**Hand-over after the visit to the hobby-kit maker**

The customer sells small electronics kits through model and hobby dealers, many of them to soldering clubs. They want a set of three coin cell vibrating bristle bugs: legged bugs that skitter over a table because a motor shakes them. They plan 2,000 sets a year. It is a cheap product, and there is little money for tooling.

The three are a beetle, a spider and an ant. They must look different and move differently. The spider gets eyes that light green, the ant feelers that light red, and the beetle has no lights. Nobody expects steering or a straight course, but each bug must travel by itself on a smooth table.

- **Supply:** 3 V, from one CR2032 cell to IEC 60086 (20 x 3.2 mm) in each bug. Dealers stock it. It must change without tools and stay put while the bug runs.
- **Running time:** at least ten minutes on a fresh cell, lights included.
- **Control:** each bug is switched on and off by finger.
- **Size:** each finished bug goes into an existing tray pocket, 80 mm wide, 45 mm long and 35 mm high.
- **Mass:** no more than 25 g for the three, cells included.
- **Building:** club members build the bugs with a soldering iron and a glue gun. The customer can supply simple setting jigs. Builders should see what makes a bug move and be able to follow the current by eye.
- **Tuning:** builders want to change how a bug runs with household tools.
- **Use:** dry rooms. A bug will sometimes run off a 750 mm table on to a hard floor and should still work.

The kit is sold for ages 14 and up, not as a toy for small children.

**Design reasoning**

## What 25 grams and one coin cell allow

Three cells weigh 9 g, which leaves 5.3 g a bug for everything else. The cell also sets the power. Its inner resistance is 10 to 30 ohms; at 15 ohms it sags to about 2.2 V under 50 mA, so the motor must start well below 3 V.

The loads are small: a bug of 6 to 8 g, the pull of its own shaking weight, a finger on the switch, and falls.

## The cell holder is the body

| Choice | Taken | Weighed against it | Why the other loses |
|---|---|---|---|
| Body | bought cell holder, 22.2 mm across | round circuit board under the holder | 22 mm x 1.6 mm of board adds about 1.1 g a bug, out of 1.7 g that the cell's cover needs too; it is one more piece and the current is harder to follow |
| Legs | one bent plastic sheet | bent wire | bare metal under open solder joints can short them, and scissors do not trim it |
| Legs | die-cut | injection moulded | three moulds for 2,000 shots a year each |
| Motor | 4 mm can with an open weight | closed disc motor | it hides what the builder should see |
| Lamp current | limited by the cell | series resistors | the rail stands only 0.1 to 0.3 V above the lamps' knee, so a resistor takes most of the light |

The holder has two 1.5 mm stand-offs that locate the leg sheet. A drop of hot melt over each holds it, since cyanoacrylate would be a second glue that the builders don't have. The drop is 2.6 x 4 mm and bonds 6.7 mm² of the sheet; a round one of 2.6 mm would bond only 3.0. Against a pull off the holder only its bond to the stand-off counts, 4.1 mm² on the beetle and 5.1 on the others. A third stand-off, at the rear, is snipped off by the kit maker before packing, on 6,000 holders a year, so that the builders need no cutter for it. A short flat nose at the front carries the switch on beetle and spider, and the motor on the ant.

## Shaking five times the bug's weight

The bought motor has a 0.5 g tungsten weight with its centre about 0.6 mm off the shaft. It turns at 14,000 rpm on 3 V and about 10,000 rpm on the sagging cell.

- Pull: 0.0005 kg x 0.0006 m x (1,047 rad/s)² = 0.33 N. A 7 g bug weighs 0.07 N.
- On a cell of 15 ohms the red lamps pull the rail down to 1.94 V, so about 9,000 rpm and 0.27 N. That is still over three times the weight of an 8 g bug.
- Bearings: the pull acts 3.4 mm ahead of the front bush, and the bushes are 5.6 mm apart. They take 0.53 and 0.20 N.
- Torque: 0.73 N x 0.35 mm x 0.1 friction = 0.026 mN m. Stall torque is 0.08 at 3 V and about 0.05 at 2 V. The rated torque is 0.02, so the real speed must be measured.

Beetle and spider have the motor level under the belly, which adds hopping. The ant's stands upright at the nose and shakes mostly in the plane of the table. Its switch therefore goes to the tail.

## Six legs from one sheet

White rigid PVC insulates, bends hot and can be trimmed with scissors. The three legs of a side share one hip bend and one ankle line, so one form bends a whole side.

| | Beetle | Spider | Ant |
|---|---|---|---|
| Sheet | 0.8 mm | 0.6 mm | 0.6 mm |
| Hip bend | 80° | 41° | 42° |
| Holder above table | 10.7 mm | 16 mm | 18.4 mm |
| Width x length x height | 34.4 x 28.0 x 19.5 mm | 66.6 x 38.5 x 28.0 mm | 70.6 x 38.2 x 30.9 mm |

The ant's front leg is the weakest: 2.1 mm wide, with its foot 25 mm from the root. If three feet carry 8 g, each takes 0.026 N. Then 0.026 x 25 / (2.1 x 0.6² / 6) = 5 MPa, at rest, far below the 50 MPa or so at which rigid PVC yields. What the shaking adds is to be tested. The slits end in R 0.75, which rounds the roots against cracks and leaves room for two cutting rules.

On beetle and spider the can lies on a bridge of the pad between four bent fingers, 4.2 mm apart for a 4 mm can. The weight is only 0.1 mm smaller in radius than the can, so it would almost brush a full pad. The sheet is open there, and the weight clears the holder by 0.9 mm on the beetle and 0.7 mm on the spider.

## Lamps that hold themselves up

The lamps lie across the motor. With a cell of 10 ohms, a motor of 44 ohms and lamps of 10 ohms above their knee, a red lamp takes about 25 mA and a green one 21, against a limit of 30.

The spider's eyes stand on their own leads. The front leads meet in a bar, a copper bow joins the rear ones to the switch, and a copper stay ties the bar to the switch's metal frame. The ant's lamp leads run down beside the motor under clear tape, and two straight links join them in pairs.

## What is made and what is bought

| Piece | Material | Process | What the process asks |
|---|---|---|---|
| Three leg sets | PVC | steel-rule die, hot bending | wide slit ends, common bend lines; no laser, since PVC gives off corrosive gas |
| Insulating flags, 2 | PET film | steel-rule die | plain rectangle |
| Nose tape | PET film | laser cutting, laid round the nose by hand | no tool for its stepped outline |
| Bow and stay | tinned copper wire, 0.5 mm | wire bending | each in one plane |
| Cross links, 2 | tinned copper wire, 0.4 mm | cut to length | one length for both |

Bought: holders with contacts, cells, motors, SS12D00 slide switches, 3 mm lamps, solder, hot melt and wire.

The holder must press on the cell with 3.4 N at the rim and 2.2 N at the pole. The shaking throws the 3 g cell with only 0.33 x 3 / 6.5 = 0.15 N. A fingernail on the clip should free it with about 4 N.

## Wires you can follow

On beetle and spider the current runs from the positive clip through the switch to the motor and back to the negative leaf. On the ant the switch lies in the return, so one wire runs under the belly to the tail. A film flag hangs between the positive terminal and the switch's pins on the first two. No joint takes more than two wires, and a motor lug takes one.

## Solder first, plastic later

1. Solder the positive terminal, and wire motor, switch and lamps on the bench.
2. Beetle and spider: stick on the flag, set the switch against the nose in a jig and run hot melt round it. Ant: set the motor, add the lamps, wrap the tape, then glue the switch to the tail.
3. Set the legs on the stand-offs and run hot melt over both. Lay the belly motor between its fingers and strap it with hot melt.
4. Solder the negative terminal and the last wire ends, 3 mm or more from the PVC.
5. Hook the cell under the rear claws and press it past the clip. Trim the feet until the bug runs well.

A worn motor or switch comes off once its hot melt is cut and its joints are unsoldered; on the ant's motor the tape is peeled first.

## Against the brief

- **Pocket 80 x 45 x 35 mm:** met as drawn; the largest values are 70.6, 38.5 and 30.9 mm. The cover must be kept within the pocket too.
- **25 g a set:** to be checked once the cell's cover is designed. The mass budget gives about 20 g without it, which leaves (25 - 20) / 3 = 1.7 g for each cover.
- **One CR2032 each, 3 V:** met; the holder's pocket is 20.2 mm across for the 20 mm cell.
- **Cell stays in, changes without tools:** to be tested on the bought holder with its cover.
- **Ten minutes:** to be tested. On a cell of 10 ohms a lit bug draws about 96 mA, so 16 mAh of 220, but the cell is rated for far smaller currents.
- **Travels by itself; three ways of moving:** to be tested. The motor needs 1.7 V to start, and a cell of 30 ohms leaves it only 1.78 V.
- **Three looks:** met; each has its own leg set, the holders stand 10.7, 16 and 18.4 mm high, and the lamps are eyes, feelers or absent.
- **Finger switch:** met on the beetle with the cell open, where the knob stands 1.5 mm above the holder, to be tested with its cover on; to be tested too on the ant, where the knob's top lies 1.9 mm below the holder's rear lip, and on the spider, where it lies 3.2 mm below the tops of the eyes, which stand 9.4 mm apart.
- **Lights as asked:** missed on a cell of 30 ohms, to be tested on better ones. A cell of 30 ohms leaves 3 x 44 / 74 = 1.78 V, under the lamps' knee of 1.8 to 1.9 V, and the lamps stay dark. At 1.9 V it gives (3 - 1.9) / 30 = 37 mA, so spider and ant need a motor that takes clearly less; its pull, the voltage at which it starts, and the lamps' current on a cell of 10 ohms must then be found anew.
- **Built with iron, glue gun and jigs:** missed until the jigs are designed and the wires and lamps come ready to solder; how the jigs grip the holder and set the switches and the ant's motor must be worked out. The kit maker must cut and strip the wires and cut and bend the lamps' leads before packing, or the builders need a cutter and pliers. The legs need no second glue, and the holder comes with its rear stand-off snipped off. The hot melt over the other two is to be tried in the fall, and for its heat on the hip bends, which begin 1.4 to 2 mm from the stand-offs' middles and 0.1 to 0.7 mm from the glue's edge.
- **Motion and current visible:** met on the ant's motor. On beetle and spider the weight and some of the wires lie under the belly, as does the ant's wire to the tail, so the builder must pick the bug up to see them. Whether that will do is to be asked of the customer.
- **Tuned with household tools:** to be tested; scissors trim the feet, which are 0.6 to 0.8 mm thick, but how far a trim changes the run isn't shown.
- **Fall from 750 mm:** to be tested.
- **Cheap, 2,000 sets a year:** not costed. The made pieces need no mould, but the cell's cover may.

Weak spots, of which I accept only the first:

- Legs pressed flat stay bent.
- The cell has no lid and no fuse, which rules out small children. One who finds a bug can still swallow the cell, so each holder needs a cover that opens by hand only with two movements at once; its design must be worked out, and it may cost a mould. The model that follows has neither the cover nor the new motor, and no jigs; the cover and the new motor hold up its release.
- The wires have no strain relief, and the two joints on each motor are 0.5 mm apart. Hot melt must hold the wires beside their joints and fill that gap; it isn't in the model yet.
- If a lit bug's motor circuit opens on a fresh cell, a red lamp can take 40 mA and a green one 37, over their limit of 30, until the cell sags. Lamps rated for that, or resistors that leave enough light, must be found along with the new motor.
- Only jigs set the switches and the ant's motor, and only glue holds the belly motor lengthwise; if a fall shifts it, the leg sheet needs an end stop.

design.py (build123d, millimetres) builds the pieces and their assembly, and ends with product, the parts list, where each made piece names the folder of its shop programs. Its other words: bodies: what moves as one, the first standing still; joins: how the copies of a body hold; joints: a tree, each at 0 in the pose drawn; holds_by: the pair that keeps a setting, or hand, or load; loose: taken away before the rest moves; flexible: thin and springy; stops: copies that meet at the end of a range; rolls: how it runs on the floor; cables: drawn only; order: each copy with the way it comes from, and how far; show: about six seconds of the product at work; along: threaded on before the wire is fixed; yearly: how many are made in a year; spec: the ratings, loads, sizes and flows of such a product; turn: leaves its place by turning; drives: what moves each axis. Part 1 of 2:

FILE: design.py
"""PVC-Robot No. 0: a set of three coin-cell vibration bugs (beetle, spider and ant).

A bug's own frame has its origin in the middle of the holder's underside, and its nose toward -y.
"""
from math import acos, atan2, cos, degrees, hypot, radians, sin, tan

from build123d import *


SIDES = (-1, 1)

# Cell: IEC 60086 CR2032, positive can up
CELL_D, CELL_H, CELL_CAN_H, CELL_EDGE = 20, 3.2, 2.9, 0.4
CELL_POLE_D = 17.6

# Cell holder, bought complete with its contacts: top loading, through-hole, for one IEC 60086 CR2032.
HOLDER_D, POCKET_D = 22.2, 20.2
DRAFT = 0.6
FLOOR, FLOOR_FILLET = 1.1, 0.4
CELL_Z = 2.1  # the leaf lifts the cell against claws and barbs
SEAT_Z, SEAT_D, SEAT_W, SEAT_GAP, SEAT_FILLET = 1.85, 15, 0.8, 6.6, 0.3  # the ring that stops the cell when it is pressed in
SIDE_H, LIP_H, SHOULDER_H = 4.2, 6.8, 7.3
SHOULDER_FOOT_Y, SHOULDER_TOP_Y = -6.3, -10.1
LIP_ANGLE, LIP_RAMP = 39, 3
CLAW_ANGLE, CLAW_W, CLAW_TIP_R, CLAW_H, CLAW_LAND = 39, 2.2, 9.3, 0.6, 0.3
CLAW_ROOT = 0.4  # how far a claw reaches into the lip
WINDOW_L, WINDOW_W, WINDOW_R = 1.3, 2.5, 9.6  # in the floor under each claw
NOSE_W, NOSE_Y, NOSE_H, NOSE_CORNER, NOTCH_W = 6.6, -13.2, 5.5, 1, 5.6
CLIP_STOP_Y = -11.3  # the nose's rear face stops the clip before it takes a set
CHANNEL_W, CHANNEL_Y, CHANNEL_Z = 6, (1.5, 8.8), 0.8  # sinks the leaf's foot below the tilted cell
STAKE_D, STAKE_HEAD_D, STAKE_HEAD_H, STAKE_PITCH, STAKE_Y = 1.2, 1.9, 0.3, 2.8, 6.3  # two staked studs clamp that foot on the floor
PEG_D, PEG_L, PEG_CHAMFER = 1.5, 1.5, 0.3  # two of its three stand-offs locate the legs; the rear one is snipped off
PEG_CIRCLE_D, PEG_ANGLE = 18.5, 60
PEGS = [(side * PEG_CIRCLE_D / 2 * sin(radians(PEG_ANGLE)), -PEG_CIRCLE_D / 2 * cos(radians(PEG_ANGLE))) for side in SIDES]
CLAW_Z = CELL_Z + CELL_H
CLAW_FRONT_Y = CLAW_TIP_R * cos(radians(CLAW_ANGLE)) - CLAW_W / 2 * sin(radians(CLAW_ANGLE))
CELL_Y = (POCKET_D - CELL_D) / 2  # the clip pushes the cell against the rear lip

# The holder's contacts; a path is the middle line of the strip, as (y, z). Both are drawn free, so that they reach into the cell by their preload:
# the clip presses with 3.4 N and the leaf with 2.2 N, and both with over 1 N on the smallest CR2032, 19.7 x 2.9
TAIL_W, TAIL_L, TAIL_PITCH = 0.8, 2.2, 20
PLUS_Y = -11.8
MINUS_Y = PLUS_Y + TAIL_PITCH
CLIP_T, CLIP_R, CLIP_W = 0.2, 0.8, 4.4
CLIP_Z, CLIP_END_Y, CLIP_ROOT_Y, CLIP_ROOT_W = 0.6, -3, -5.4, 8  # an L spring: its end is moulded into the floor, and its foot bends in a window
CLIP_HEEL_W, CLIP_PLAY = 5.3, 0.15
CLIP_SLOT_W, CLIP_WAIST_Z = 1, 4.4  # the tail is cut from the middle of foot and leg, and runs on into the nose
CLIP_HEEL, CLIP_KNEE, CLIP_LIP = (-10.2, CLIP_Z), (-9.2, 6.6), (-10.4, 7.45)  # a fingernail on the clip's tip frees the cell with 4 N
CLIP_HEEL_Y = CLIP_HEEL[0] + CLIP_R + CLIP_T / 2  # where the foot ends
RAMP_ANGLE, RAMP_L = 35, 0.9  # the head leans outward from the knee, and leads the cell in
BARB_W, BARB_PITCH, BARB_Z = 1.1, 2.2, (5.1, 6.9)  # two barbs are lanced from the leg, and stand on the cell's top, 0.8 in from its rim
BARB_TIP = (-8.45, CLAW_Z + 0.05)  # they carry the ramp on and end steeper, since the clip leans as it gives; the cell goes in with 5 to 9 N
LEAF_T, LEAF_R, LEAF_W, LEAF_PRELOAD = 0.25, 0.5, 5.6, 0.65
LEAF_Z = CHANNEL_Z + LEAF_T / 2
LEAF_PATH = [(7.5, LEAF_Z), (4.6, LEAF_Z), (-3.8, CELL_Z + LEAF_PRELOAD - LEAF_T / 2), (-5.2, 2.4)]
LEAF_TAIL_PATH = [(STAKE_Y, LEAF_Z), (MINUS_Y, LEAF_Z), (MINUS_Y, -TAIL_L)]

# Legs
# The three legs of a side branch from one skirt. Each leg: y of its edges at the hip and at the ankle, and (x, y, radius) of the toe's tip
BEND_R, CORNER_R = 1, 0.5
SLIT_R = 0.75  # the slits end 1.5 wide, which leaves room for two cutting rules
PEG_HOLE_D = 1.7
PEG_BED_W, PEG_BED_L, PEG_BED_H = 2.6, 4, 0.5  # hot melt over each stand-off holds the sheet; it ends short of the hip bend
BEETLE_LEGS = dict(sheet=0.8, height=10.7, pad_x=9.4, skirt=1.1, ankle_x=13.5, motor=True, legs=[
    dict(hip=(-8.3, -3.7), ankle=(-7.2, -4.6), tip=(16.7, -6.7, 0.5)),
    dict(hip=(-2.3, 1.5), ankle=(-2.4, 0.6), tip=(16.7, -1.7, 0.5)),
    dict(hip=(2.9, 7.5), ankle=(3.2, 6.4), tip=(16.7, 4.1, 0.5))])
SPIDER_LEGS = dict(sheet=0.6, height=16, pad_x=10, skirt=1.2, ankle_x=28.8, motor=True, legs=[
    dict(hip=(-7.6, -5.2), ankle=(-19.9, -17.5), tip=(30.4, -19.8, 0.7)),
    dict(hip=(-4.6, -2), ankle=(-2.4, 0.2), tip=(32.6, -1, 0.7)),
    dict(hip=(-1.4, 1.8), ankle=(14.6, 17.8), tip=(30.4, 17.3, 0.7))])
ANT_LEGS = dict(sheet=0.6, height=18.4, pad_x=10, skirt=1.4, ankle_x=30.6, motor=False, legs=[
    dict(hip=(-7.6, -5.2), ankle=(-20.9, -18.5), tip=(32.5, -21.2, 0.7)),
    dict(hip=(-4.6, -2), ankle=(-3.5, -0.9), tip=(34.6, -2.1, 0.7)),
    dict(hip=(-1.4, 1.8), ankle=(12.6, 15.8), tip=(32.5, 15.6, 0.7))])
# Beetle and spider: the motor lies on a bridge of the pad, between four fingers that are bent down from its edges.
# The bay in front of the bridge leaves the weight 0.7 of room or more; the one behind keeps the PVC from the minus tail
BRIDGE_Y, BAY_W = (-2, 1.8), 11
FINGER_W, FINGER_L, FINGER_PLAY = 1.8, 2, 0.1

# Pager motor: the can's front face is z = 0, and the shaft points to +z
MOTOR_D, CAN_L, CAN_WALL, CAN_EDGE = 4, 8.2, 0.2, 0.3
CAP_L, CAP_FLAT, CAP_FLAT_L = 1.8, 1.4, 1.6
CAP_SPIGOT, CAP_FLOOR, CAP_ROOM_D = 0.5, 0.6, 2.4
SHAFT_D, SHAFT_PLAY, SHAFT_CHAMFER = 0.7, 0.04, 0.1
BUSH_D, BUSH_L, STEM_D, STEM_L = 1.2, 1, 1.6, 6.6  # both bearings and the tube that they sit in
MAGNET_D, MAGNET_L, MAGNET_Z = 2.6, 5.4, -1
COIL_D, COIL_BORE, COIL_L, COIL_Z = 3.35, 2.85, 6.4, -0.9
HUB_T, COMMUTATOR_D, COMMUTATOR_L = 0.5, 1.4, 1.8
BRUSH_T, BRUSH_L, BRUSH_H = 0.1, 2, 0.4
LUG_W, LUG_T, LUG_L = 0.7, 0.3, 3.4
WEIGHT_R, WEIGHT_L, WEIGHT_BOSS_R, WEIGHT_BLEND, WEIGHT_GAP = 1.9, 4.8, 0.9, 0.6, 0.5
MOTOR_L = CAN_L + CAP_L
LUG_X, LUG_TOP = (COMMUTATOR_D + BRUSH_T) / 2, CAP_FLAT_L - MOTOR_L
BELLY_MOTOR_Y = -4.5  # under the pad of beetle and spider
FINGER_X = MOTOR_D / 2 + FINGER_PLAY
BED_W, BED_H, BED_R, BED_GAP = 5.4, 4.5, 2, 1.2  # a strap of hot melt over that motor, between the fingers
NOSE_BED_W, NOSE_BED_H, NOSE_BED_L, NOSE_BED_TOP = 3.6, 1.2, 5.5, 0.5  # hot melt beside the ant's motor, which lies on the nose
NOSE_MOTOR_Y, NOSE_MOTOR_Z = NOSE_Y - MOTOR_D / 2, 7.2
NOSE_WEIGHT_TURN, BELLY_WEIGHT_TURN = 235, 90

# Slide switch SS12D00, lever 2: the base's underside is z = 0, and the knob points to +z
SWITCH_L, SWITCH_W, SWITCH_H, FRAME_T, FRAME_Z, BASE_T = 8.5, 3.7, 3.5, 0.3, 0.6, 1.1
FRAME_NOTCH, FRAME_DIMPLE, FRAME_SEAM = 0.5, (1.2, 0.3), 0.1
KNOB_L, KNOB_W, KNOB_H, KNOB_R, TRAVEL, SLIDER_PLAY = 2, 1.5, 2, 0.3, 2, 0.05
PIN_W, PIN_T, PIN_L, PIN_PITCH = 0.6, 0.4, 3.2, 2.5
SLIDER_L, WIPER_L, WIPER_W, WIPER_T = 5.4, 3, 1, 0.3
SWITCH_BED_W, SWITCH_BED_TOP, SWITCH_BED_UNDER = 6, 0.6, (1.2, 1.8)  # it lies flat on the nose, in a fillet of hot melt all round
NOSE_SWITCH_Y, NOSE_SWITCH_Z = NOSE_Y - SWITCH_W / 2, 3.3
TAIL_SWITCH_Y, TAIL_SWITCH_Z = (HOLDER_D + SWITCH_W) / 2, -FRAME_Z  # the ant's stands behind the rear lip, knob up and in the open
TAIL_BED_W, TAIL_BED_TOP = 8, 0.6  # hot melt fills the wedges between its flank and the round wall

# LED, T-1: the flange's underside is z = 0, and its flat, at +x, marks the cathode
LED_D, LED_H, LED_FLANGE_D, LED_FLANGE_H, LED_FLAT = 3, 5.2, 3.8, 1, 1.65
LEAD, LEAD_PITCH, LEAD_R = 0.5, 2.54, 0.4
GREEN_X, GREEN_Z = 6.2, 6.8
GREEN_Y = NOSE_SWITCH_Y - LEAD_PITCH / 2
BAR_X, BAR_Y, BAR_Z = 5.8, GREEN_Y - LEAD_PITCH / 2, -0.3  # the front leads, the cathodes, lean in to these corners and meet in a straight bar
GREEN_NECK = 1  # straight under the flange
CATHODE_PATH = [(0, -GREEN_NECK), (BAR_X - GREEN_X, BAR_Z - GREEN_Z), (-GREEN_X, BAR_Z - GREEN_Z)]
ANODE_Z, ANODE_FOOT_L = 2.7, 1.7  # the rear leads turn inward under the switch
RED_BEND, RED_Z, RED_SPLAY, RED_DROOP, RED_NECK = (5, -11), 6.9, 29, 8, 4.4  # where the leads turn down, and the way from there to the lens
RED_LONG_L, RED_SHORT_L = 13.4, 12.2  # how far each lead drops; on both lamps the long, inner lead is the anode
RED_JOGGLE, RED_JOGGLE_TOP, RED_JOGGLE_H = 2.5, 7, 2.7  # under the holder the short lead steps back, and so inward

# Bent from copper wire that is sold tinned, not plated afterwards
WIRE_D, LINK_D, WIRE_BEND_R = 0.5, 0.4, 0.8
SOLDER_GAP = 0.05  # where a wire crosses a lead inside a drop
# The spider's bow, a round U between two shoulders that lap the anodes. It leans forward, clear of the switch's centre pin and free pin
BOW_R, BOW_ANGLE, BOW_SHOULDER_L, BOW_TILT = 4.5, 66, 1.1, 15
BOW_X = (BOW_R + WIRE_BEND_R) * sin(radians(BOW_ANGLE)) + BOW_SHOULDER_L
BOW_BENDS = [(WIRE_BEND_R, -BOW_ANGLE), (BOW_R, 2 * BOW_ANGLE), (WIRE_BEND_R, -BOW_ANGLE)]
BOW_PLACE = Pos(0, NOSE_SWITCH_Y - (LEAD + WIRE_D) / 2, ANODE_Z) * Rot(-BOW_TILT, 0, 0)
# The spider's stay rises from the bar's right corner and is soldered along the switch's end: it braces the eyes and carries their return
STAY_Z, STAY_LEAN, STAY_FRONT_L = 6.2, 5, 6.7
STAY_SPAN, STAY_REAR_L = 4.9, 4.6  # its rear leg, behind the switch, takes the return wire
STAY_PATH = [(0, -STAY_FRONT_L), (0, 0), (STAY_SPAN, 0), (STAY_SPAN, -STAY_REAR_L)]
STAY_PLACE = Pos((SWITCH_L + WIRE_D) / 2, BAR_Y + (LEAD + WIRE_D) / 2 + SOLDER_GAP, STAY_Z) * Rot(0, -STAY_LEAN, 0)
# The ant's two cross links lie under the tips of the anodes and of the cathodes
LINK_L, LINK_UNDER = 10, LINK_D / 2 + SOLDER_GAP
LINK_TAPS_X = (-2.5, 0.8)  # where the wires are soldered on to them

# Solder and tape
BEAD_D, BEAD_SINK, SPLICE_D, SPLICE_L = 1.2, 0.3, 1, 5.6
BOW_BEAD_D, BOW_BEAD_AT = 1.4, (-PIN_PITCH, NOSE_SWITCH_Y - 0.35, NOSE_SWITCH_Z - PIN_L + BEAD_SINK)
CORNER_BEAD_D, CORNER_BEAD_AT = 1.6, (5.2, BAR_Y, BAR_Z + 0.4)
DROP_D, DROP_NECK_D, DROP_L = 1.1, 0.8, 1.1  # a drop that runs up a red LED's lead from the cross link
TAP_D = 1
LUG_BEAD_D, LUG_BEAD_L = 1, 1.6  # slim, so that the two lugs stay apart
TAIL_BEAD_Z = -1.6  # on the holder's tails
FILM_T = 0.1
FLAG_W, FLAG_H = 4.4, 4.6
FLAG_Z = NOSE_SWITCH_Z - SWITCH_BED_UNDER[1]  # its top is stuck across the nose's flat, and it hangs between the plus tail and the switch's pins
TAPE_TOP, TAPE_RISE_Y = 6.2, -8.3
TAPE_CHIN, TAPE_BOTTOM, TAPE_CHEEK = -1.4, -2.9, -0.6  # its lower edge on the motor, beside the long leads and beside the short ones
TAPE_END_ANGLE, TAPE_END_L, TAPE_R, TAPE_PAST = 85, 1, 0.6, 0.6  # its ends on the holder, and its turns beside the LED leads

# Where the bugs stand: x, y, and the heading
BEETLE = Location((-50, -9.5, BEETLE_LEGS["height"]), (0, 0, -6))
SPIDER = Location((0, 0, SPIDER_LEGS["height"]))
ANT = Location((-30.5, 36.6, ANT_LEGS["height"]), (0, 0, -1.5))

STANDING = (Align.CENTER, Align.CENTER, Align.MIN)
HANGING = (Align.CENTER, Align.CENTER, Align.MAX)


# ---------------------------------------------------------------- bought: cell holder

def claw_windows():
    """The room under both claws, which opens through the floor."""
    with BuildPart() as windows:
        with BuildSketch():
            for side in SIDES:
                with PolarLocations(WINDOW_R, 1, 90 + side * CLAW_ANGLE):
                    Rectangle(WINDOW_L, WINDOW_W)
        extrude(amount=CLAW_Z, taper=DRAFT)
    return windows.part


def clip_room():
    """The window in the floor for the clip's foot, and the notch between the shoulders in which its leg swings."""
    with BuildPart() as room:
        with BuildSketch():
            add(both_halves([(CLIP_ROOT_W / 2 + CLIP_PLAY, CLIP_ROOT_Y), (NOTCH_W / 2, CLIP_HEEL_Y), (NOTCH_W / 2, CLIP_STOP_Y)]))
        extrude(amount=SHOULDER_H, dir=(0, 0, 1))
    return room.part


def nose_block():
    with BuildPart() as nose:
        with BuildSketch():
            with Locations((0, NOSE_Y)):
                Rectangle(NOSE_W, -NOSE_Y - POCKET_D / 2, align=(Align.CENTER, Align.MIN))
        extrude(amount=NOSE_H)
        chamfer(nose.edges().filter_by(Axis.Z).group_by(Axis.Y)[0], NOSE_CORNER)
    return nose.part


def make_holder():
    lean = tan(radians(DRAFT))
    outer, inner = HOLDER_D / 2, POCKET_D / 2
    with BuildPart() as holder:
        with BuildSketch(Plane.XZ) as cup:
            Polygon((0, 0), (outer, 0), (outer - lean * SHOULDER_H, SHOULDER_H), (inner + lean * (SHOULDER_H - SEAT_Z), SHOULDER_H),
                    (inner - lean * (SEAT_Z - FLOOR), FLOOR), (0, FLOOR), align=None)
            fillet(cup.vertices().filter_by_position(Axis.Y, FLOOR / 2, SEAT_Z).sort_by(Axis.X)[-1], FLOOR_FILLET)
        revolve(axis=Axis.Z)
        with BuildSketch(Plane.YZ):  # low sides, rising to the shoulders
            Polygon((SHOULDER_TOP_Y, SHOULDER_H), (SHOULDER_FOOT_Y, SIDE_H), (inner / 2, SIDE_H), (inner / 2, LIP_H), (HOLDER_D, LIP_H),
                    (HOLDER_D, SHOULDER_H), align=None)
        extrude(amount=HOLDER_D, both=True, mode=Mode.SUBTRACT)
        with BuildPart(mode=Mode.SUBTRACT):  # ramps at both ends of the lip
            with BuildSketch(Plane.XZ.rotated((0, 0, -LIP_ANGLE))):
                Polygon((0, LIP_H), (LIP_RAMP, SIDE_H), (2 * LIP_RAMP, SIDE_H), (2 * LIP_RAMP, LIP_H), align=None)
            extrude(amount=-HOLDER_D)
            mirror(about=Plane.YZ)
        add(nose_block())
        with BuildSketch(Plane.XY.offset(FLOOR)):  # seat, open for the leaf
            Circle(SEAT_D / 2)
            Circle(SEAT_D / 2 - SEAT_W, mode=Mode.SUBTRACT)
            Rectangle(SEAT_GAP, SEAT_D, align=(Align.CENTER, Align.MIN), mode=Mode.SUBTRACT)
        extrude(amount=SEAT_Z - FLOOR)
        fillet(holder.edges(Select.LAST).group_by(Axis.Z)[0].filter_by(lambda edge: edge.center().length < SEAT_D / 2 + FLOOR), SEAT_FILLET)
        add(clip_room(), mode=Mode.SUBTRACT)
        add(claw_windows(), mode=Mode.SUBTRACT)
        for side in SIDES:  # claws
            with BuildSketch(Plane.XZ.rotated((0, 0, 90 + side * CLAW_ANGLE))):
                Polygon((CLAW_TIP_R, CLAW_Z), (inner + CLAW_ROOT, CLAW_Z), (inner + CLAW_ROOT, CLAW_Z + CLAW_H),
                        (inner, CLAW_Z + CLAW_H), (CLAW_TIP_R, CLAW_Z + CLAW_LAND), align=None)
            extrude(amount=CLAW_W / 2, both=True)
        with Locations((0, sum(CHANNEL_Y) / 2, CHANNEL_Z)):
            Box(CHANNEL_W, CHANNEL_Y[1] - CHANNEL_Y[0], FLOOR, align=STANDING, mode=Mode.SUBTRACT)
        with Locations(*[(side * STAKE_PITCH / 2, STAKE_Y, CHANNEL_Z) for side in SIDES]):  # staked studs
            Cylinder(STAKE_D / 2, LEAF_T, align=STANDING)
            with Locations((0, 0, LEAF_T)):
                Cylinder(STAKE_HEAD_D / 2, STAKE_HEAD_H, align=STANDING)
        with Locations(*PEGS):
            Cylinder(PEG_D / 2, PEG_L, align=HANGING)
        chamfer(holder.edges().group_by(Axis.Z)[0], PEG_CHAMFER)
        add([make_positive_clip(), make_negative_leaf()], mode=Mode.SUBTRACT)
    return holder.part


def strip_section(path, thickness, radius):
    """The edge view of a bent strip."""
    with BuildSketch(Plane.YZ) as section:
        with BuildLine():
            FilletPolyline(*path, radius=radius + thickness / 2)
        trace(line_width=thickness)
    return section.sketch


def both_halves(half):
    """An outline that is symmetric about x = 0, from the corners of its right half."""
    with BuildSketch() as outline:
        Polygon(*half, *[(-x, y) for x, y in half[::-1]], align=None)
    return outline.sketch


def on_ramp(run):
    """The point that lies so far up the clip's ramp from its knee."""
    return CLIP_KNEE[0] - run * sin(radians(RAMP_ANGLE)), CLIP_KNEE[1] + run * cos(radians(RAMP_ANGLE))


def make_positive_clip():
    blade = [(CLIP_END_Y, CLIP_Z), CLIP_HEEL, CLIP_KNEE, on_ramp(RAMP_L), CLIP_LIP]
    tail = [(CLIP_END_Y, CLIP_Z), (PLUS_Y, CLIP_Z), (PLUS_Y, -TAIL_L)]
    barb = [on_ramp(RAMP_L / 2), on_ramp(-RAMP_L), BARB_TIP]
    with BuildPart() as clip:
        extrude(strip_section(blade, CLIP_T, CLIP_R), amount=CLIP_ROOT_W / 2, both=True)
        with BuildSketch():  # the foot tapers from its root to the heel
            add(both_halves([(CLIP_ROOT_W / 2, CLIP_END_Y), (CLIP_ROOT_W / 2, CLIP_ROOT_Y), (CLIP_HEEL_W / 2, CLIP_HEEL_Y), (CLIP_HEEL_W / 2, NOSE_Y)]))
        extrude(amount=HOLDER_D, both=True, mode=Mode.INTERSECT)
        with BuildSketch(Plane.XZ):  # and the leg from there to the waist
            add(both_halves([(CLIP_ROOT_W / 2, 0), (CLIP_ROOT_W / 2, FLOOR), (CLIP_HEEL_W / 2, FLOOR), (CLIP_W / 2, CLIP_WAIST_Z), (CLIP_W / 2, HOLDER_D)]))
        extrude(amount=HOLDER_D, both=True, mode=Mode.INTERSECT)
        with Locations((0, CLIP_ROOT_Y, 0)):
            Box(CLIP_SLOT_W, HOLDER_D, CLIP_WAIST_Z, align=(Align.CENTER, Align.MAX, Align.MIN), mode=Mode.SUBTRACT)
        extrude(strip_section(tail, CLIP_T, CLIP_R), amount=TAIL_W / 2, both=True)
        for side in SIDES:
            with Locations((side * BARB_PITCH / 2, CLIP_KNEE[0], BARB_Z[0])):
                Box(BARB_W, 2 * RAMP_L, BARB_Z[1] - BARB_Z[0], align=STANDING, mode=Mode.SUBTRACT)
            extrude(Pos(side * BARB_PITCH / 2, 0, 0) * strip_section(barb, CLIP_T, CLIP_R), amount=BARB_W / 2, both=True)
    return clip.part


def make_negative_leaf():
    with BuildPart() as leaf:
        extrude(strip_section(LEAF_PATH, LEAF_T, LEAF_R), amount=LEAF_W / 2, both=True)
        extrude(strip_section(LEAF_TAIL_PATH, LEAF_T, LEAF_R), amount=TAIL_W / 2, both=True)
        with Locations(*[(side * STAKE_PITCH / 2, STAKE_Y, FLOOR) for side in SIDES]):
            Hole(STAKE_D / 2)
    return leaf.part


# ---------------------------------------------------------------- legs

def leg_slope(legs):
    """The angle by which the legs bend down at the hip and back at the ankle, the straight length between, and the length of each bend."""
    turn = 2 * BEND_R + legs["sheet"]  # between the centres of the two bends, square to the leg
    run, drop = legs["ankle_x"] - legs["pad_x"], legs["height"] - legs["sheet"] - turn
    length = (run ** 2 + drop ** 2 - turn ** 2) ** 0.5
    angle = atan2(drop, run) + atan2(turn, length)
    return degrees(angle), length, angle * turn / 2


def leg_edges(legs, leg, run):
    """y of a leg's two edges that far down its shank; they run straight from the hip to the end of the ankle's bend."""
    _, length, arc = leg_slope(legs)
    return [a + (b - a) * run / (length + arc) for a, b in zip(leg["hip"], leg["ankle"])]


def toe_tip(legs, leg):
    """A toe's round tip, measured from the ankle: centre, radius, and the angles at which the toe's edges touch it."""
    x, y, r = leg["tip"][0] - legs["ankle_x"], *leg["tip"][1:]
    angles = [atan2(y - edge, x) + side * (radians(180) - acos(r / hypot(x, y - edge))) for edge, side in zip(leg["ankle"], SIDES)]
    return (x, y), r, [degrees(a) for a in angles]


def pad_edges(legs):
    """The right half of the pad's front and rear edge, each as its rounded corners from the middle outward."""
    front, rear = legs["legs"][0]["hip"][0], legs["legs"][-1]["hip"][1]
    return [[(BAY_W / 2, bay), (BAY_W / 2, edge)] if legs["motor"] and bay != edge else [] for bay, edge in zip(BRIDGE_Y, (front, rear))]


def turned(plane, axis, angle):
    """A plane swung about a bend's axis, which runs along y."""
    return Plane(Pos(axis.position) * Rot(0, angle, 0) * Pos(-axis.position) * plane.location)


def motor_finger(sheet, y, way):
    """A finger on the bridge's edge at y, bent down beside the motor; its rounded tip leads the can in."""
    knuckle = y + way * (BEND_R + sheet / 2)
    with BuildPart() as finger:
        path = [(y - way * sheet, -sheet / 2), (knuckle, -sheet / 2), (knuckle, -sheet - BEND_R - FINGER_L)]
        extrude(Pos(FINGER_X, 0, 0) * strip_section(path, sheet, BEND_R), amount=FINGER_W, dir=(1, 0, 0))
        fillet(finger.edges().filter_by(Axis.Y).group_by(Axis.Z)[0], CORNER_R)
    return finger.part


def leg_set(legs):
    """One sheet: the pad under the holder (its top is z = 0), and three legs to each side."""
    t, pad_x, skirt = legs["sheet"], legs["pad_x"], legs["skirt"]
    front, rear = legs["legs"][0]["hip"][0], legs["legs"][-1]["hip"][1]
    angle, length, _ = leg_slope(legs)
    hip, hip_axis = Plane(origin=(pad_x, 0, 0)), Axis((pad_x, 0, -t - BEND_R), (0, 1, 0))
    foot = Plane(origin=(legs["ankle_x"], 0, t - legs["height"]))
    ankle_axis = Axis(foot.origin + Vector(0, 0, BEND_R), (0, 1, 0))
    front_corners, rear_corners = pad_edges(legs)

    def section(plane, y0, y1):
        return Face(Wire.make_polygon([plane.from_local_coords(p) for p in ((0, y0, 0), (0, y1, 0), (0, y1, -t), (0, y0, -t))]))

    with BuildPart() as sheet:
        with BuildSketch() as pad:
            edge = [*front_corners, (pad_x, front), (pad_x, rear), *rear_corners[::-1]]
            Polygon((0, edge[0][1]), *edge, (0, edge[-1][1]), align=None)
            if legs["motor"]:
                fillet(pad.vertices().filter_by_position(Axis.X, CORNER_R, pad_x - CORNER_R), CORNER_R)
            with Locations(PEGS[1]):
                Circle(PEG_HOLE_D / 2, mode=Mode.SUBTRACT)
        extrude(amount=-t)
        if legs["motor"]:
            add([motor_finger(t, y, way) for y, way in zip(BRIDGE_Y, SIDES)])
        revolve(section(hip, front, rear), hip_axis, angle)
        with BuildSketch(turned(hip, hip_axis, angle)) as shanks:
            edge = []
            for leg in legs["legs"]:
                root, low = leg_edges(legs, leg, skirt), leg_edges(legs, leg, length)
                edge += [(skirt, root[0]), (length, low[0]), (length, low[1]), (skirt, root[1])]
            Polygon((0, front), *edge[1:-1], (0, rear), align=None)
            fillet(shanks.vertices().group_by(Axis.X)[1], SLIT_R)  # round roots against fatigue cracks
        extrude(amount=-t)
        for leg in legs["legs"]:
            low = leg_edges(legs, leg, length)
            loft([section(turned(foot, ankle_axis, angle * (1 - f)), *[a + (b - a) * f for a, b in zip(low, leg["ankle"])])
                  for f in (0, 0.25, 0.5, 0.75, 1)])
            centre, radius, (start, end) = toe_tip(legs, leg)
            with BuildSketch(foot):  # toe
                with BuildLine():
                    tip = CenterArc(centre, radius, start, end - start)
                    Polyline(tip @ 1, (0, leg["ankle"][1]), (0, leg["ankle"][0]), tip @ 0)
                make_face()
            extrude(amount=-t)
        mirror(about=Plane.YZ)
    return sheet.part


def make_beetle_legs():
    return leg_set(BEETLE_LEGS)


def make_spider_legs():
    return leg_set(SPIDER_LEGS)


def make_ant_legs():
    return leg_set(ANT_LEGS)


# ---------------------------------------------------------------- bow, stay, links and tapes

def make_anode_bow():
    """The origin lies midway between its shoulders."""
    with BuildPart() as bow:
        with BuildLine(Plane.XZ) as path:
            run = Line((-BOW_X, 0), (BOW_SHOULDER_L - BOW_X, 0))
            for radius, angle in BOW_BENDS:
                run = JernArc(run @ 1, run % 1, radius, angle)
            Line((BOW_X - BOW_SHOULDER_L, 0), (BOW_X, 0))
        with BuildSketch(Plane.YZ.offset(-BOW_X)):
            Circle(WIRE_D / 2)
        sweep(path=path.wire())
    return bow.part


def make_cathode_stay():
    with BuildPart() as stay:
        with BuildLine(Plane.YZ) as path:
            FilletPolyline(*STAY_PATH, radius=WIRE_BEND_R)
        with BuildSketch(Plane.XY.offset(-STAY_FRONT_L)):
            Circle(WIRE_D / 2)
        sweep(path=path.wire())
    return stay.part


def make_cross_link():
    with BuildPart() as link:
        with BuildSketch(Plane.YZ):
            Circle(LINK_D / 2)
        extrude(amount=LINK_L / 2, both=True)
    return link.part


def make_insulating_flag():
    with BuildPart() as flag:
        with BuildSketch():
            Rectangle(FLAG_W, FLAG_H, align=(Align.CENTER, Align.MAX))
        extrude(amount=FILM_T)
    return flag.part


def tape_path():
    """The tape's middle line from above, round motor, LED leads and holder: its corners, and the radius at each."""
    def polar(centre, radius, angle):  # the angle counts from the nose
        return Vector(centre) + Vector(sin(angle), -cos(angle)) * radius

    def touch(centre, radius, point, side):
        way = point - Vector(centre)
        return atan2(way.X, -way.Y) + side * acos(radius / way.length)

    splay, motor = radians(RED_SPLAY), (0, NOSE_MOTOR_Y)
    on_motor, on_holder = (MOTOR_D + FILM_T) / 2, (HOLDER_D + FILM_T) / 2
    over_leads = polar(RED_BEND, (LEAD + FILM_T) / 2, splay)
    inner, outer = [polar(over_leads, side * (LEAD_PITCH / 2 + TAPE_PAST), splay + radians(90)) for side in SIDES]
    leave, meet, end = touch(motor, on_motor, inner, -1), touch((0, 0), on_holder, outer, 1), radians(TAPE_END_ANGLE)
    round_holder = polar((0, 0), on_holder / cos((end - meet) / 2), (meet + end) / 2)
    right = [inner, outer, round_holder, polar(polar((0, 0), on_holder, end), TAPE_END_L, end + radians(90))]
    corners = [*[(-p.X, p.Y) for p in right[::-1]], (0, NOSE_MOTOR_Y - on_motor / cos(leave)), *[(p.X, p.Y) for p in right]]
    return corners, [on_holder, TAPE_R, TAPE_R, on_motor, TAPE_R, TAPE_R, on_holder]


def tape_edges():
    """Its lower and upper edge as (y, z): it is widest over the leads, and narrows to the holder's low sides."""
    corners, _ = tape_path()
    inner, outer = corners[-4][1], corners[-3][1]
    lower = [(NOSE_MOTOR_Y - MOTOR_D / 4, TAPE_CHIN), (inner, TAPE_BOTTOM), (outer, TAPE_CHEEK), (TAPE_RISE_Y, 0)]
    return lower, [(outer, TAPE_TOP), (SHOULDER_FOOT_Y, SIDE_H)]


def make_nose_tape():
    corners, radii = tape_path()
    lower, upper = tape_edges()
    with BuildPart() as tape:
        with BuildSketch(Plane.XY.offset(TAPE_BOTTOM)):
            with BuildLine():
                FilletPolyline(*corners, radius=radii)
            trace(line_width=FILM_T)
        extrude(amount=TAPE_TOP - TAPE_BOTTOM, dir=(0, 0, 1))
        with BuildSketch(Plane.YZ):
            Polygon((-HOLDER_D, TAPE_CHIN), *lower, (HOLDER_D, 0), (HOLDER_D, SIDE_H), *upper[::-1], (-HOLDER_D, TAPE_TOP), align=None)
        extrude(amount=HOLDER_D, both=True, mode=Mode.INTERSECT)
    return tape.part


# ---------------------------------------------------------------- bought: cell

def make_cell():
    with BuildPart() as cell:
        with Locations((0, 0, CELL_H)):
            Cylinder(CELL_D / 2, CELL_CAN_H, align=HANGING)  # positive can
        fillet(cell.edges().filter_by(GeomType.CIRCLE), CELL_EDGE)
        Cylinder(CELL_POLE_D / 2, CELL_H, align=STANDING)  # negative pole
    return cell.part


# ---------------------------------------------------------------- bought: pager motor

def sleeve(outside, bore, top, length):
    with BuildPart() as ring:
        with BuildSketch(Plane.XY.offset(top)):
            Circle(outside / 2)
            Circle(bore / 2, mode=Mode.SUBTRACT)
        extrude(amount=-length)
    return ring.part


def make_motor_can():
    with BuildPart() as can:
        Cylinder(MOTOR_D / 2, CAN_L, align=HANGING)
        fillet(can.edges().group_by(Axis.Z)[-1], CAN_EDGE)
        with Locations((0, 0, -CAN_EDGE)):
            Cylinder(MOTOR_D / 2 - CAN_WALL, CAN_L, align=HANGING, mode=Mode.SUBTRACT)
        Cylinder(STEM_D / 2, STEM_L, align=HANGING)
        Hole(BUSH_D / 2)
    return can.part


def make_motor_bearing():
    return sleeve(BUSH_D, SHAFT_D + SHAFT_PLAY, 0, BUSH_L)


def make_motor_magnet():
    return sleeve(MAGNET_D, STEM_D, MAGNET_Z, MAGNET_L)


def make_motor_brush():
    """The solder lug on the cap's flat, and the blade that reaches in to the commutator."""
    with BuildPart() as brush:
        with Locations((0, -CAP_FLAT, LUG_TOP)):
            Box(LUG_W, LUG_T, LUG_L, align=(Align.CENTER, Align.MAX, Align.MAX))
            Box(BRUSH_T, BRUSH_L, BRUSH_H, align=(Align.CENTER, Align.MIN, Align.MAX))
    return brush.part


def make_motor_cap():
    with BuildPart() as cap:
        with Locations((0, 0, -CAN_L)):
            Cylinder(MOTOR_D / 2, CAP_L, align=HANGING)
            Cylinder(MOTOR_D / 2 - CAN_WALL, CAP_SPIGOT, align=STANDING)
        with Locations((0, 0, CAP_FLOOR - MOTOR_L)):
            Cylinder(CAP_ROOM_D / 2, MOTOR_L, align=STANDING, mode=Mode.SUBTRACT)
        with Locations((0, -CAP_FLAT, LUG_TOP)):
            Box(MOTOR_D, MOTOR_D, CAP_FLAT_L, align=(Align.CENTER, Align.MAX, Align.MAX), mode=Mode.SUBTRACT)
        with Locations((-LUG_X, 0), (LUG_X, 0)):
            add(make_motor_brush(), mode=Mode.SUBTRACT)
    return cap.part


def make_motor_shaft():
    with BuildPart() as shaft:
        with Locations((0, 0, WEIGHT_GAP + WEIGHT_L)):
            Cylinder(SHAFT_D / 2, WEIGHT_GAP + WEIGHT_L - COIL_Z + COIL_L + COMMUTATOR_L, align=HANGING)
        chamfer(shaft.edges().group_by(Axis.Z)[-1], SHAFT_CHAMFER)
    return shaft.part


def make_motor_coil():
    return sleeve(COIL_D, COIL_BORE, COIL_Z, COIL_L)


def make_motor_commutator():
    """The moulded hub that carries the coil, with the commutator under it."""
    with BuildPart() as hub:
        with Locations((0, 0, COIL_Z - COIL_L)):
            Cylinder(COIL_BORE / 2, HUB_T, align=STANDING)
            Cylinder(COMMUTATOR_D / 2, COMMUTATOR_L, align=HANGING)
        Hole(SHAFT_D / 2, MOTOR_L)
    return hub.part


def make_motor_weight():
    with BuildPart() as weight:
        with BuildSketch(Plane.XY.offset(WEIGHT_GAP)) as sector:
            Circle(WEIGHT_R)
            split(bisect_by=Plane.YZ)
            Circle(WEIGHT_BOSS_R)
            fillet(sector.vertices().sort_by_distance((0, 0, 0))[:2], WEIGHT_BLEND)
            Circle(SHAFT_D / 2, mode=Mode.SUBTRACT)
        extrude(amount=WEIGHT_L)
    return weight.part


# ---------------------------------------------------------------- bought: slide switch

def make_switch_frame():
    with BuildPart() as frame:
        with Locations((0, 0, FRAME_Z)):
            Box(SWITCH_L, SWITCH_W, SWITCH_H - FRAME_Z, align=STANDING)
        fillet(frame.edges().group_by(Axis.Z)[-1], FRAME_T)
        Box(SWITCH_L - 2 * FRAME_T, SWITCH_W - 2 * FRAME_T, SWITCH_H - FRAME_T, align=STANDING, mode=Mode.SUBTRACT)
        with BuildSketch():  # the slot's ends stop the knob
            RectangleRounded(KNOB_L + TRAVEL, KNOB_W + 2 * SLIDER_PLAY, KNOB_R)
        extrude(amount=SWITCH_H, mode=Mode.SUBTRACT)
        with GridLocations(0, SWITCH_W - 2 * FRAME_T - FRAME_SEAM, 1, 2):  # seams between the flanks and the folded ends
            Box(SWITCH_L, FRAME_SEAM, SWITCH_H - FRAME_T, align=STANDING, mode=Mode.SUBTRACT)
        with BuildSketch(Plane.XZ):  # notch in both flanks
            Polygon((-2 * FRAME_NOTCH, FRAME_Z), (2 * FRAME_NOTCH, FRAME_Z), (0, FRAME_Z + FRAME_NOTCH), align=None)
        extrude(amount=SWITCH_W, both=True, mode=Mode.SUBTRACT)
        with Locations(*[(0, side * SWITCH_W / 2, (FRAME_Z + SWITCH_H) / 2) for side in SIDES]):  # detent dimples
            Box(FRAME_DIMPLE[0], FRAME_T, FRAME_DIMPLE[1], mode=Mode.SUBTRACT)
    return frame.part


def make_switch_pin():
    with BuildPart() as pin:
        with Locations((0, 0, BASE_T)):
            Box(PIN_W, PIN_T, PIN_L + BASE_T, align=HANGING)
    return pin.part


def make_switch_base():
    with BuildPart() as base:
        Box(SWITCH_L - 2 * FRAME_T, SWITCH_W - 2 * FRAME_T, BASE_T, align=STANDING)
        with GridLocations(PIN_PITCH, 0, 3, 1):
            add(make_switch_pin(), mode=Mode.SUBTRACT)
    return base.part


def make_switch_wiper():
    with BuildPart() as wiper:
        with Locations((0, 0, BASE_T)):
            Box(WIPER_L, WIPER_W, WIPER_T, align=STANDING)
    return wiper.part


def make_switch_slider():
    with BuildPart() as slider:
        with Locations((0, 0, BASE_T + SLIDER_PLAY)):
            Box(SLIDER_L, SWITCH_W - 2 * (FRAME_T + SLIDER_PLAY), SWITCH_H - FRAME_T - BASE_T - 2 * SLIDER_PLAY, align=STANDING)
        with BuildSketch(Plane.XY.offset(BASE_T + SLIDER_PLAY)):
            RectangleRounded(KNOB_L, KNOB_W, KNOB_R)
        extrude(amount=SWITCH_H + KNOB_H - BASE_T - SLIDER_PLAY)
        add(make_switch_wiper(), mode=Mode.SUBTRACT)
    return slider.part


# ---------------------------------------------------------------- bought: LEDs

def make_led_lens():
    with BuildPart() as lens:
        Cylinder(LED_FLANGE_D / 2, LED_FLANGE_H, align=STANDING)
        split(bisect_by=Plane.YZ.offset(LED_FLAT), keep=Keep.BOTTOM)
        Cylinder(LED_D / 2, LED_H - LED_D / 2, align=STANDING)
        with Locations((0, 0, LED_H - LED_D / 2)):
            Sphere(LED_D / 2)
        with GridLocations(LEAD_PITCH, 0, 2, 1):  # the leads are cast in
            Box(LEAD, LEAD, LED_FLANGE_H / 2, align=STANDING, mode=Mode.SUBTRACT)
    return lens.part


def led_lead(*corners):
    """A square lead that leaves the flange downward, and is bent through these (y, z)."""
    with BuildPart() as lead:
        extrude(strip_section([(0, LED_FLANGE_H / 2), *corners], LEAD, LEAD_R), amount=LEAD / 2, both=True)
    return lead.part


def make_green_led_anode():
    return led_lead((0, ANODE_Z - GREEN_Z), (-ANODE_FOOT_L, ANODE_Z - GREEN_Z))


def make_green_led_cathode():
    return led_lead(*CATHODE_PATH)


def below_neck(drop, back=0):
    """A point of a red LED's lead: so far plumb under the end of its neck, and so far back from there, counted negative."""
    droop = radians(RED_DROOP)
    return -drop * cos(droop) + back * sin(droop), drop * sin(droop) + back * cos(droop) - RED_NECK


def make_red_led_long_lead():
    return led_lead(below_neck(0), below_neck(RED_LONG_L))


def make_red_led_short_lead():
    return led_lead(below_neck(0), below_neck(RED_JOGGLE_TOP), below_neck(RED_JOGGLE_TOP + RED_JOGGLE_H, -RED_JOGGLE), below_neck(RED_SHORT_L, -RED_JOGGLE))


# ---------------------------------------------------------------- solder and hot melt

def bead(width, thickness):
    """A drop of solder on the tip of a pin that comes from above and ends at the origin."""
    with BuildPart() as drop:
        with Locations((0, 0, BEAD_SINK)):
            Sphere(BEAD_D / 2)
        Box(width, thickness, BEAD_D, align=STANDING, mode=Mode.SUBTRACT)
    return drop.part


def make_pin_solder():
    return bead(PIN_W, PIN_T)


def make_lug_solder():
    with BuildPart() as drop:
        with Locations((0, 0, -BEAD_SINK)):
            Cylinder(LUG_BEAD_D / 2, LUG_BEAD_L, align=STANDING)
        fillet(drop.edges().filter_by(GeomType.CIRCLE), BEAD_SINK)
        Box(LUG_W, LUG_T, LUG_BEAD_L, align=STANDING, mode=Mode.SUBTRACT)
    return drop.part


def make_lead_solder():
    return bead(LEAD, LEAD)


def make_bow_solder():
    """Bridges the spider's switched pin and the bow in front of it."""
    with BuildPart() as drop:
        with Locations(BOW_BEAD_AT):
            Sphere(BOW_BEAD_D / 2)
        with Locations((-PIN_PITCH, NOSE_SWITCH_Y, NOSE_SWITCH_Z)):
            add(make_switch_pin(), mode=Mode.SUBTRACT)
        with Locations(BOW_PLACE):
            add(make_anode_bow(), mode=Mode.SUBTRACT)
    return drop.part


def make_corner_solder():
    """The blob in the bar's right corner, round the cathode and the foot of the stay; it is fed from the front."""
    corner = Pos(GREEN_X, BAR_Y - LEAD / 2, GREEN_Z) * Rot(0, 0, -90) * strip_section(CATHODE_PATH, LEAD, LEAD_R)
    with BuildPart() as drop:
        with Locations(CORNER_BEAD_AT):
            Sphere(CORNER_BEAD_D / 2)
        extrude(corner, amount=CORNER_BEAD_D, dir=(0, 1, 0), mode=Mode.SUBTRACT)
        with BuildSketch(Plane(STAY_PLACE)):
            SlotCenterPoint((0, WIRE_D), (0, 0), WIRE_D)
        extrude(amount=-STAY_FRONT_L, mode=Mode.SUBTRACT)
    return drop.part


def make_drop_solder():
    """A drop round a cross link, which runs along x, and up the lead that stands on it."""
    with BuildPart() as drop:
        with BuildSketch(Plane.XZ):
            with BuildLine():
                belly = CenterArc((0, 0), DROP_D / 2, -90, 90)
                Polyline(belly @ 1, (DROP_NECK_D / 2, DROP_L), (0, DROP_L), belly @ 0)
            make_face()
        revolve(axis=Axis.Z)
        with Locations((0, 0, LINK_UNDER)):
            Cylinder(hypot(LEAD, LEAD) / 2, DROP_L, align=STANDING, mode=Mode.SUBTRACT)
        add(make_cross_link(), mode=Mode.SUBTRACT)
    return drop.part


def make_tap_solder():
    """Takes two wires on a cross link."""
    with BuildPart() as drop:
        Sphere(TAP_D / 2)
        add(make_cross_link(), mode=Mode.SUBTRACT)
    return drop.part


def make_tail_solder():
    """Laps a wire on one face of a holder's tail; that face is y = 0, and the drop stands on +y."""
    with BuildPart() as drop:
        with Locations((0, BEAD_SINK, 0)):
            Sphere(BEAD_D / 2)
        split(bisect_by=Plane.ZX)
    return drop.part


def make_splice_solder():
    """Joins the two cathodes where they meet."""
    with BuildPart() as splice:
        Cylinder(SPLICE_D / 2, SPLICE_L, rotation=(0, 90, 0))
        fillet(splice.edges().filter_by(GeomType.CIRCLE), SPLICE_D / 10)
        Box(SPLICE_L, LEAD, LEAD, mode=Mode.SUBTRACT)
    return splice.part


def peg_bed(legs):
    """A drop over a stand-off and on the sheet round it; z = 0 is the holder's underside."""
    with BuildPart() as glue:
        with BuildSketch(Plane.XY.offset(-legs["sheet"])):
            SlotOverall(PEG_BED_L, PEG_BED_W, rotation=90)
        extrude(amount=legs["sheet"] - PEG_L - PEG_BED_H)
        fillet(glue.edges().group_by(Axis.Z)[0], PEG_BED_H)
        with BuildPart(mode=Mode.SUBTRACT) as peg:
            Cylinder(PEG_D / 2, PEG_L, align=HANGING)
            chamfer(peg.edges().group_by(Axis.Z)[0], PEG_CHAMFER)
    return glue.part


def make_beetle_peg_glue():
    return peg_bed(BEETLE_LEGS)


def make_peg_glue():
    """For spider and ant, whose sheets are equally thick."""
    return peg_bed(SPIDER_LEGS)


def make_belly_glue():
    """A strap from the bridge round the can, whose axis is z; the bridge lies on +y."""
    with BuildPart() as glue:
        with BuildSketch() as strap:
            with Locations((0, MOTOR_D / 2)):
                Rectangle(BED_W, BED_H, align=(Align.CENTER, Align.MAX))
            fillet(strap.vertices().group_by(Axis.Y)[0], BED_R)
            Circle(MOTOR_D / 2, mode=Mode.SUBTRACT)
            Rectangle(BED_GAP, MOTOR_D, align=(Align.CENTER, Align.MIN), mode=Mode.SUBTRACT)
        extrude(amount=(BRIDGE_Y[1] - BRIDGE_Y[0]) / 2, both=True)
    return glue.part


def make_nose_glue():
    """A fillet on both sides of the can, joined over the nose's top."""
    with BuildPart() as glue:
        with BuildSketch(Plane.XY.offset(NOSE_H + NOSE_BED_TOP)):
            with Locations((0, NOSE_Y + NOSE_BED_TOP)):
                Rectangle(NOSE_BED_W, NOSE_BED_TOP + NOSE_BED_H, align=(Align.CENTER, Align.MAX))
            with Locations((0, NOSE_MOTOR_Y)):
                Circle(MOTOR_D / 2, mode=Mode.SUBTRACT)
        extrude(amount=-NOSE_BED_L)
        add(nose_block(), mode=Mode.SUBTRACT)
        with Locations((0, NOSE_Y, 0)):  # none between can and nose
            Box(BED_GAP, NOSE_BED_H, NOSE_H, align=STANDING, mode=Mode.SUBTRACT)
    return glue.part


def make_switch_glue():
    """A fillet round the nose: on its top, in both its corners, and under the switch's base."""
    with BuildPart() as glue:
        with BuildSketch(Plane.YZ):
            Polygon((NOSE_Y + SWITCH_BED_TOP, NOSE_H), (NOSE_Y, NOSE_H + SWITCH_BED_TOP), (NOSE_Y, NOSE_SWITCH_Z + FRAME_Z),
                    (NOSE_Y - FRAME_T, NOSE_SWITCH_Z + FRAME_Z), (NOSE_Y - FRAME_T, NOSE_SWITCH_Z), (NOSE_Y - SWITCH_BED_UNDER[0], NOSE_SWITCH_Z),
                    (NOSE_Y, NOSE_SWITCH_Z - SWITCH_BED_UNDER[1]), (NOSE_Y + SWITCH_BED_TOP, NOSE_SWITCH_Z - SWITCH_BED_UNDER[1]), align=None)
        extrude(amount=SWITCH_BED_W / 2, both=True)
        add(nose_block(), mode=Mode.SUBTRACT)
    return glue.part


def make_tail_glue():
    """Two wedges between the ant's switch and the holder's rear wall, joined by a fillet over the switch's edge."""
    wall, top = HOLDER_D / 2, TAIL_SWITCH_Z + SWITCH_H
    with BuildPart() as glue:
        with BuildSketch(Plane.YZ):
            Polygon((POCKET_D / 2, 0), (wall, 0), (wall, top), (wall + TAIL_BED_TOP, top), (wall, top + TAIL_BED_TOP), (POCKET_D / 2, top + TAIL_BED_TOP),
                    align=None)
        extrude(amount=TAIL_BED_W / 2, both=True)
        Cylinder(wall, LIP_H, align=STANDING, mode=Mode.SUBTRACT)
        Box(BED_GAP, 2 * HOLDER_D, top, align=STANDING, mode=Mode.SUBTRACT)  # none where they touch
    return glue.part

# ---------------------------------------------------------------- places; lists run beetle, spider, ant

NAMES = ["beetle", "spider", "ant"]
BUGS = [BEETLE, SPIDER, ANT]
CELLS = [bug * Pos(0, CELL_Y, CELL_Z) for bug in BUGS]
MOTORS = [*[bug * Pos(0, BELLY_MOTOR_Y, -legs["sheet"] - MOTOR_D / 2) * Rot(90, 0, 0) for bug, legs in ((BEETLE, BEETLE_LEGS), (SPIDER, SPIDER_LEGS))],
          ANT * Pos(0, NOSE_MOTOR_Y, NOSE_MOTOR_Z)]
WEIGHTS = [motor * Rot(0, 0, turn) for motor, turn in zip(MOTORS, (BELLY_WEIGHT_TURN, BELLY_WEIGHT_TURN, NOSE_WEIGHT_TURN))]
LUG_TIPS = [motor * Pos(side * LUG_X, -CAP_FLAT - LUG_T / 2, LUG_TOP - LUG_L) for motor in MOTORS for side in SIDES]
SWITCHES = [*[bug * Pos(0, NOSE_SWITCH_Y, NOSE_SWITCH_Z) for bug in (BEETLE, SPIDER)],
            ANT * Pos(0, TAIL_SWITCH_Y, TAIL_SWITCH_Z)]
SLIDERS = [switch * Pos(TRAVEL / 2, 0, 0) for switch in SWITCHES]  # off: the knob stands toward the free pin
PINS = [switch * Pos(k * PIN_PITCH, 0, 0) for switch in SWITCHES for k in (-1, 0, 1)]
PIN_TIPS = [pin * Pos(0, 0, -PIN_L) for pin in PINS]
WIRED_PINS = [0, 1, 4, 6, 7]  # each switch's first and centre pin; the spider's first pin is soldered to the bow
GREEN_EYES = [SPIDER * Pos(side * GREEN_X, GREEN_Y, GREEN_Z) * Rot(0, 0, -side * 90) for side in SIDES]
GREEN_ANODES = [eye * Pos(-side * LEAD_PITCH / 2, 0, 0) for eye, side in zip(GREEN_EYES, SIDES)]
GREEN_CATHODES = [eye * Pos(side * LEAD_PITCH / 2, 0, 0) for eye, side in zip(GREEN_EYES, SIDES)]
RED_EYES = [ANT * Pos(side * RED_BEND[0], RED_BEND[1], RED_Z) * Rot(0, 0, side * RED_SPLAY) * Rot(90 + RED_DROOP, 0, 0) * Pos(0, 0, RED_NECK)
            for side in SIDES]
RED_LONG = [eye * Pos(-side * LEAD_PITCH / 2, 0, 0) for eye, side in zip(RED_EYES, SIDES)]
RED_SHORT = [eye * Pos(side * LEAD_PITCH / 2, 0, 0) for eye, side in zip(RED_EYES, SIDES)]
LENS_TURNS = [Rot(0, 0, 90 - side * 90) for side in SIDES]  # each flat stands beside its cathode
RED_TIPS = [(ANT.inverse() * lead * Pos(0, *tip)).position  # in the ant's own frame: both anodes, then both cathodes
            for leads, tip in ((RED_LONG, below_neck(RED_LONG_L)), (RED_SHORT, below_neck(RED_SHORT_L, -RED_JOGGLE))) for lead in leads]
DROPS = [ANT * Pos(tip.X, tip.Y, tip.Z - LINK_UNDER) for tip in RED_TIPS]
LINKS = [ANT * Pos(0, tip.Y, tip.Z - LINK_UNDER) for tip in RED_TIPS[::2]]
TAPS = [link * Pos(x, 0, 0) for link, x in zip(LINKS, LINK_TAPS_X)]
STAY_END = SPIDER * STAY_PLACE * Pos(0, *STAY_PATH[-1])
PLUS_FACES = [bug * Pos(0, PLUS_Y - CLIP_T / 2, TAIL_BEAD_Z) * Rot(0, 0, 180) for bug in BUGS]
MINUS_FACES = [bug * Pos(0, MINUS_Y + LEAF_T / 2, TAIL_BEAD_Z) for bug in BUGS]

if __name__ == "__main__":
    holder, clip, leaf, cell, flag = make_holder(), make_positive_clip(), make_negative_leaf(), make_cell(), make_insulating_flag()
    can, bearing, magnet, brush, cap = make_motor_can(), make_motor_bearing(), make_motor_magnet(), make_motor_brush(), make_motor_cap()
    shaft, coil, commutator, weight = make_motor_shaft(), make_motor_coil(), make_motor_commutator(), make_motor_weight()
    frame, base, pin, slider, wiper = make_switch_frame(), make_switch_base(), make_switch_pin(), make_switch_slider(), make_switch_wiper()
    lens, anode, cathode = make_led_lens(), make_green_led_anode(), make_green_led_cathode()
    long_lead, short_lead = make_red_led_long_lead(), make_red_led_short_lead()
    link, drop_solder, tap_solder = make_cross_link(), make_drop_solder(), make_tap_solder()
    lug_solder, pin_solder, tail_solder = make_lug_solder(), make_pin_solder(), make_tail_solder()
    belly_glue, switch_glue = make_belly_glue(), make_switch_glue()
    beetle_peg_glue, peg_glue = make_beetle_peg_glue(), make_peg_glue()
    assembly = Compound(children=[
        *[bug * holder for bug in BUGS],  # Holder
        *[bug * clip for bug in BUGS],  # Positive clip
        *[bug * leaf for bug in BUGS],  # Negative leaf
        BEETLE * make_beetle_legs(),  # Beetle legs-1
        SPIDER * make_spider_legs(),  # Spider legs-1
        ANT * make_ant_legs(),  # Ant legs-1
        *[bug * Pos(0, NOSE_Y, FLAG_Z) * Rot(90, 0, 0) * flag for bug in (BEETLE, SPIDER)],  # Insulating flag
        SPIDER * BOW_PLACE * make_anode_bow(),  # Anode bow-1
        SPIDER * STAY_PLACE * make_cathode_stay(),  # Cathode stay-1
        *[place * link for place in LINKS],  # Cross link
        ANT * make_nose_tape(),  # Nose tape-1
        *[place * cell for place in CELLS],  # Cell
        *[place * can for place in MOTORS],  # Motor can
        *[place * Pos(0, 0, z) * bearing for place in MOTORS for z in (0, BUSH_L - STEM_L)],  # Motor bearing
        *[place * magnet for place in MOTORS],  # Motor magnet
        *[place * cap for place in MOTORS],  # Motor cap
        *[place * Pos(side * LUG_X, 0, 0) * brush for place in MOTORS for side in SIDES],  # Motor brush
        *[place * shaft for place in MOTORS],  # Motor shaft
        *[place * coil for place in MOTORS],  # Motor coil
        *[place * commutator for place in MOTORS],  # Motor commutator
        *[place * weight for place in WEIGHTS],  # Motor weight
        *[place * frame for place in SWITCHES],  # Switch frame
        *[place * base for place in SWITCHES],  # Switch base
        *[place * pin for place in PINS],  # Switch pin
        *[place * slider for place in SLIDERS],  # Switch slider
        *[place * wiper for place in SLIDERS],  # Switch wiper
        *[place * turn * lens for place, turn in zip(GREEN_EYES, LENS_TURNS)],  # Green LED
        *[place * anode for place in GREEN_ANODES],  # Green LED anode
        *[place * cathode for place in GREEN_CATHODES],  # Green LED cathode
        *[place * turn * lens for place, turn in zip(RED_EYES, LENS_TURNS)],  # Red LED
        *[place * long_lead for place in RED_LONG],  # Red LED long lead
        *[place * short_lead for place in RED_SHORT],  # Red LED short lead
        *[place * lug_solder for place in LUG_TIPS],  # Lug solder
        *[PIN_TIPS[k] * pin_solder for k in WIRED_PINS],  # Pin solder
        *[place * drop_solder for place in DROPS[:2]],  # Anode solder
        *[place * drop_solder for place in DROPS[2:]],  # Cathode solder
        *[place * tap_solder for place in TAPS],  # Tap solder
        STAY_END * make_lead_solder(),  # Lead solder-1
        *[place * tail_solder for faces in zip(PLUS_FACES, MINUS_FACES) for place in faces],  # Tail solder
        SPIDER * make_bow_solder(),  # Bow solder-1
        SPIDER * make_corner_solder(),  # Corner solder-1
        SPIDER * Pos(0, BAR_Y, BAR_Z) * make_splice_solder(),  # Splice solder-1
        *[place * Pos(0, 0, BELLY_MOTOR_Y - sum(BRIDGE_Y) / 2) * belly_glue for place in MOTORS[:2]],  # Belly glue
        ANT * make_nose_glue(),  # Nose glue-1
        *[bug * switch_glue for bug in (BEETLE, SPIDER)],  # Switch glue
        ANT * make_tail_glue(),  # Tail glue-1
        *[BEETLE * Pos(*peg, 0) * beetle_peg_glue for peg in PEGS],  # Beetle peg glue
        *[bug * Pos(*peg, 0) * peg_glue for bug in (SPIDER, ANT) for peg in PEGS],  # Peg glue
    ])


# ---------------------------------------------------------------- product

def copies(name, bug, each=1):
    """The copies of a piece that belong to one bug (0 beetle, 1 spider, 2 ant)."""
    return [f"{name}-{bug * each + k + 1}" for k in range(each)]


def both(*names):
    return [f"{name}-{k}" for name in names for k in (1, 2)]


def spot(place, *point):
    return [round(v, 3) for v in (place * Pos(*point)).position] if point else [round(v, 3) for v in place.position]


def way(place, *direction):
    return [round(v, 5) for v in (place * Pos(*direction)).position - place.position]


def wire(bug, d, finish, start, between, end):
    """A wire from one solder joint to another, through points in the bug's own frame."""
    points = [Vector(p) for p in (start, *[spot(BUGS[bug], *p) for p in between], end)]
    ahead = [(points[min(k + 1, len(points) - 1)] - points[max(k - 1, 0)]).normalized() for k in range(len(points))]
    return {"d": d, "finish": finish, "through": [[NAMES[bug], list(p), list(a)] for p, a in zip(points, ahead)]}


def stator(k):
    return copies("Motor can", k) + copies("Motor bearing", k, 2) + copies("Motor magnet", k) + copies("Motor cap", k) + copies("Motor brush", k, 2)
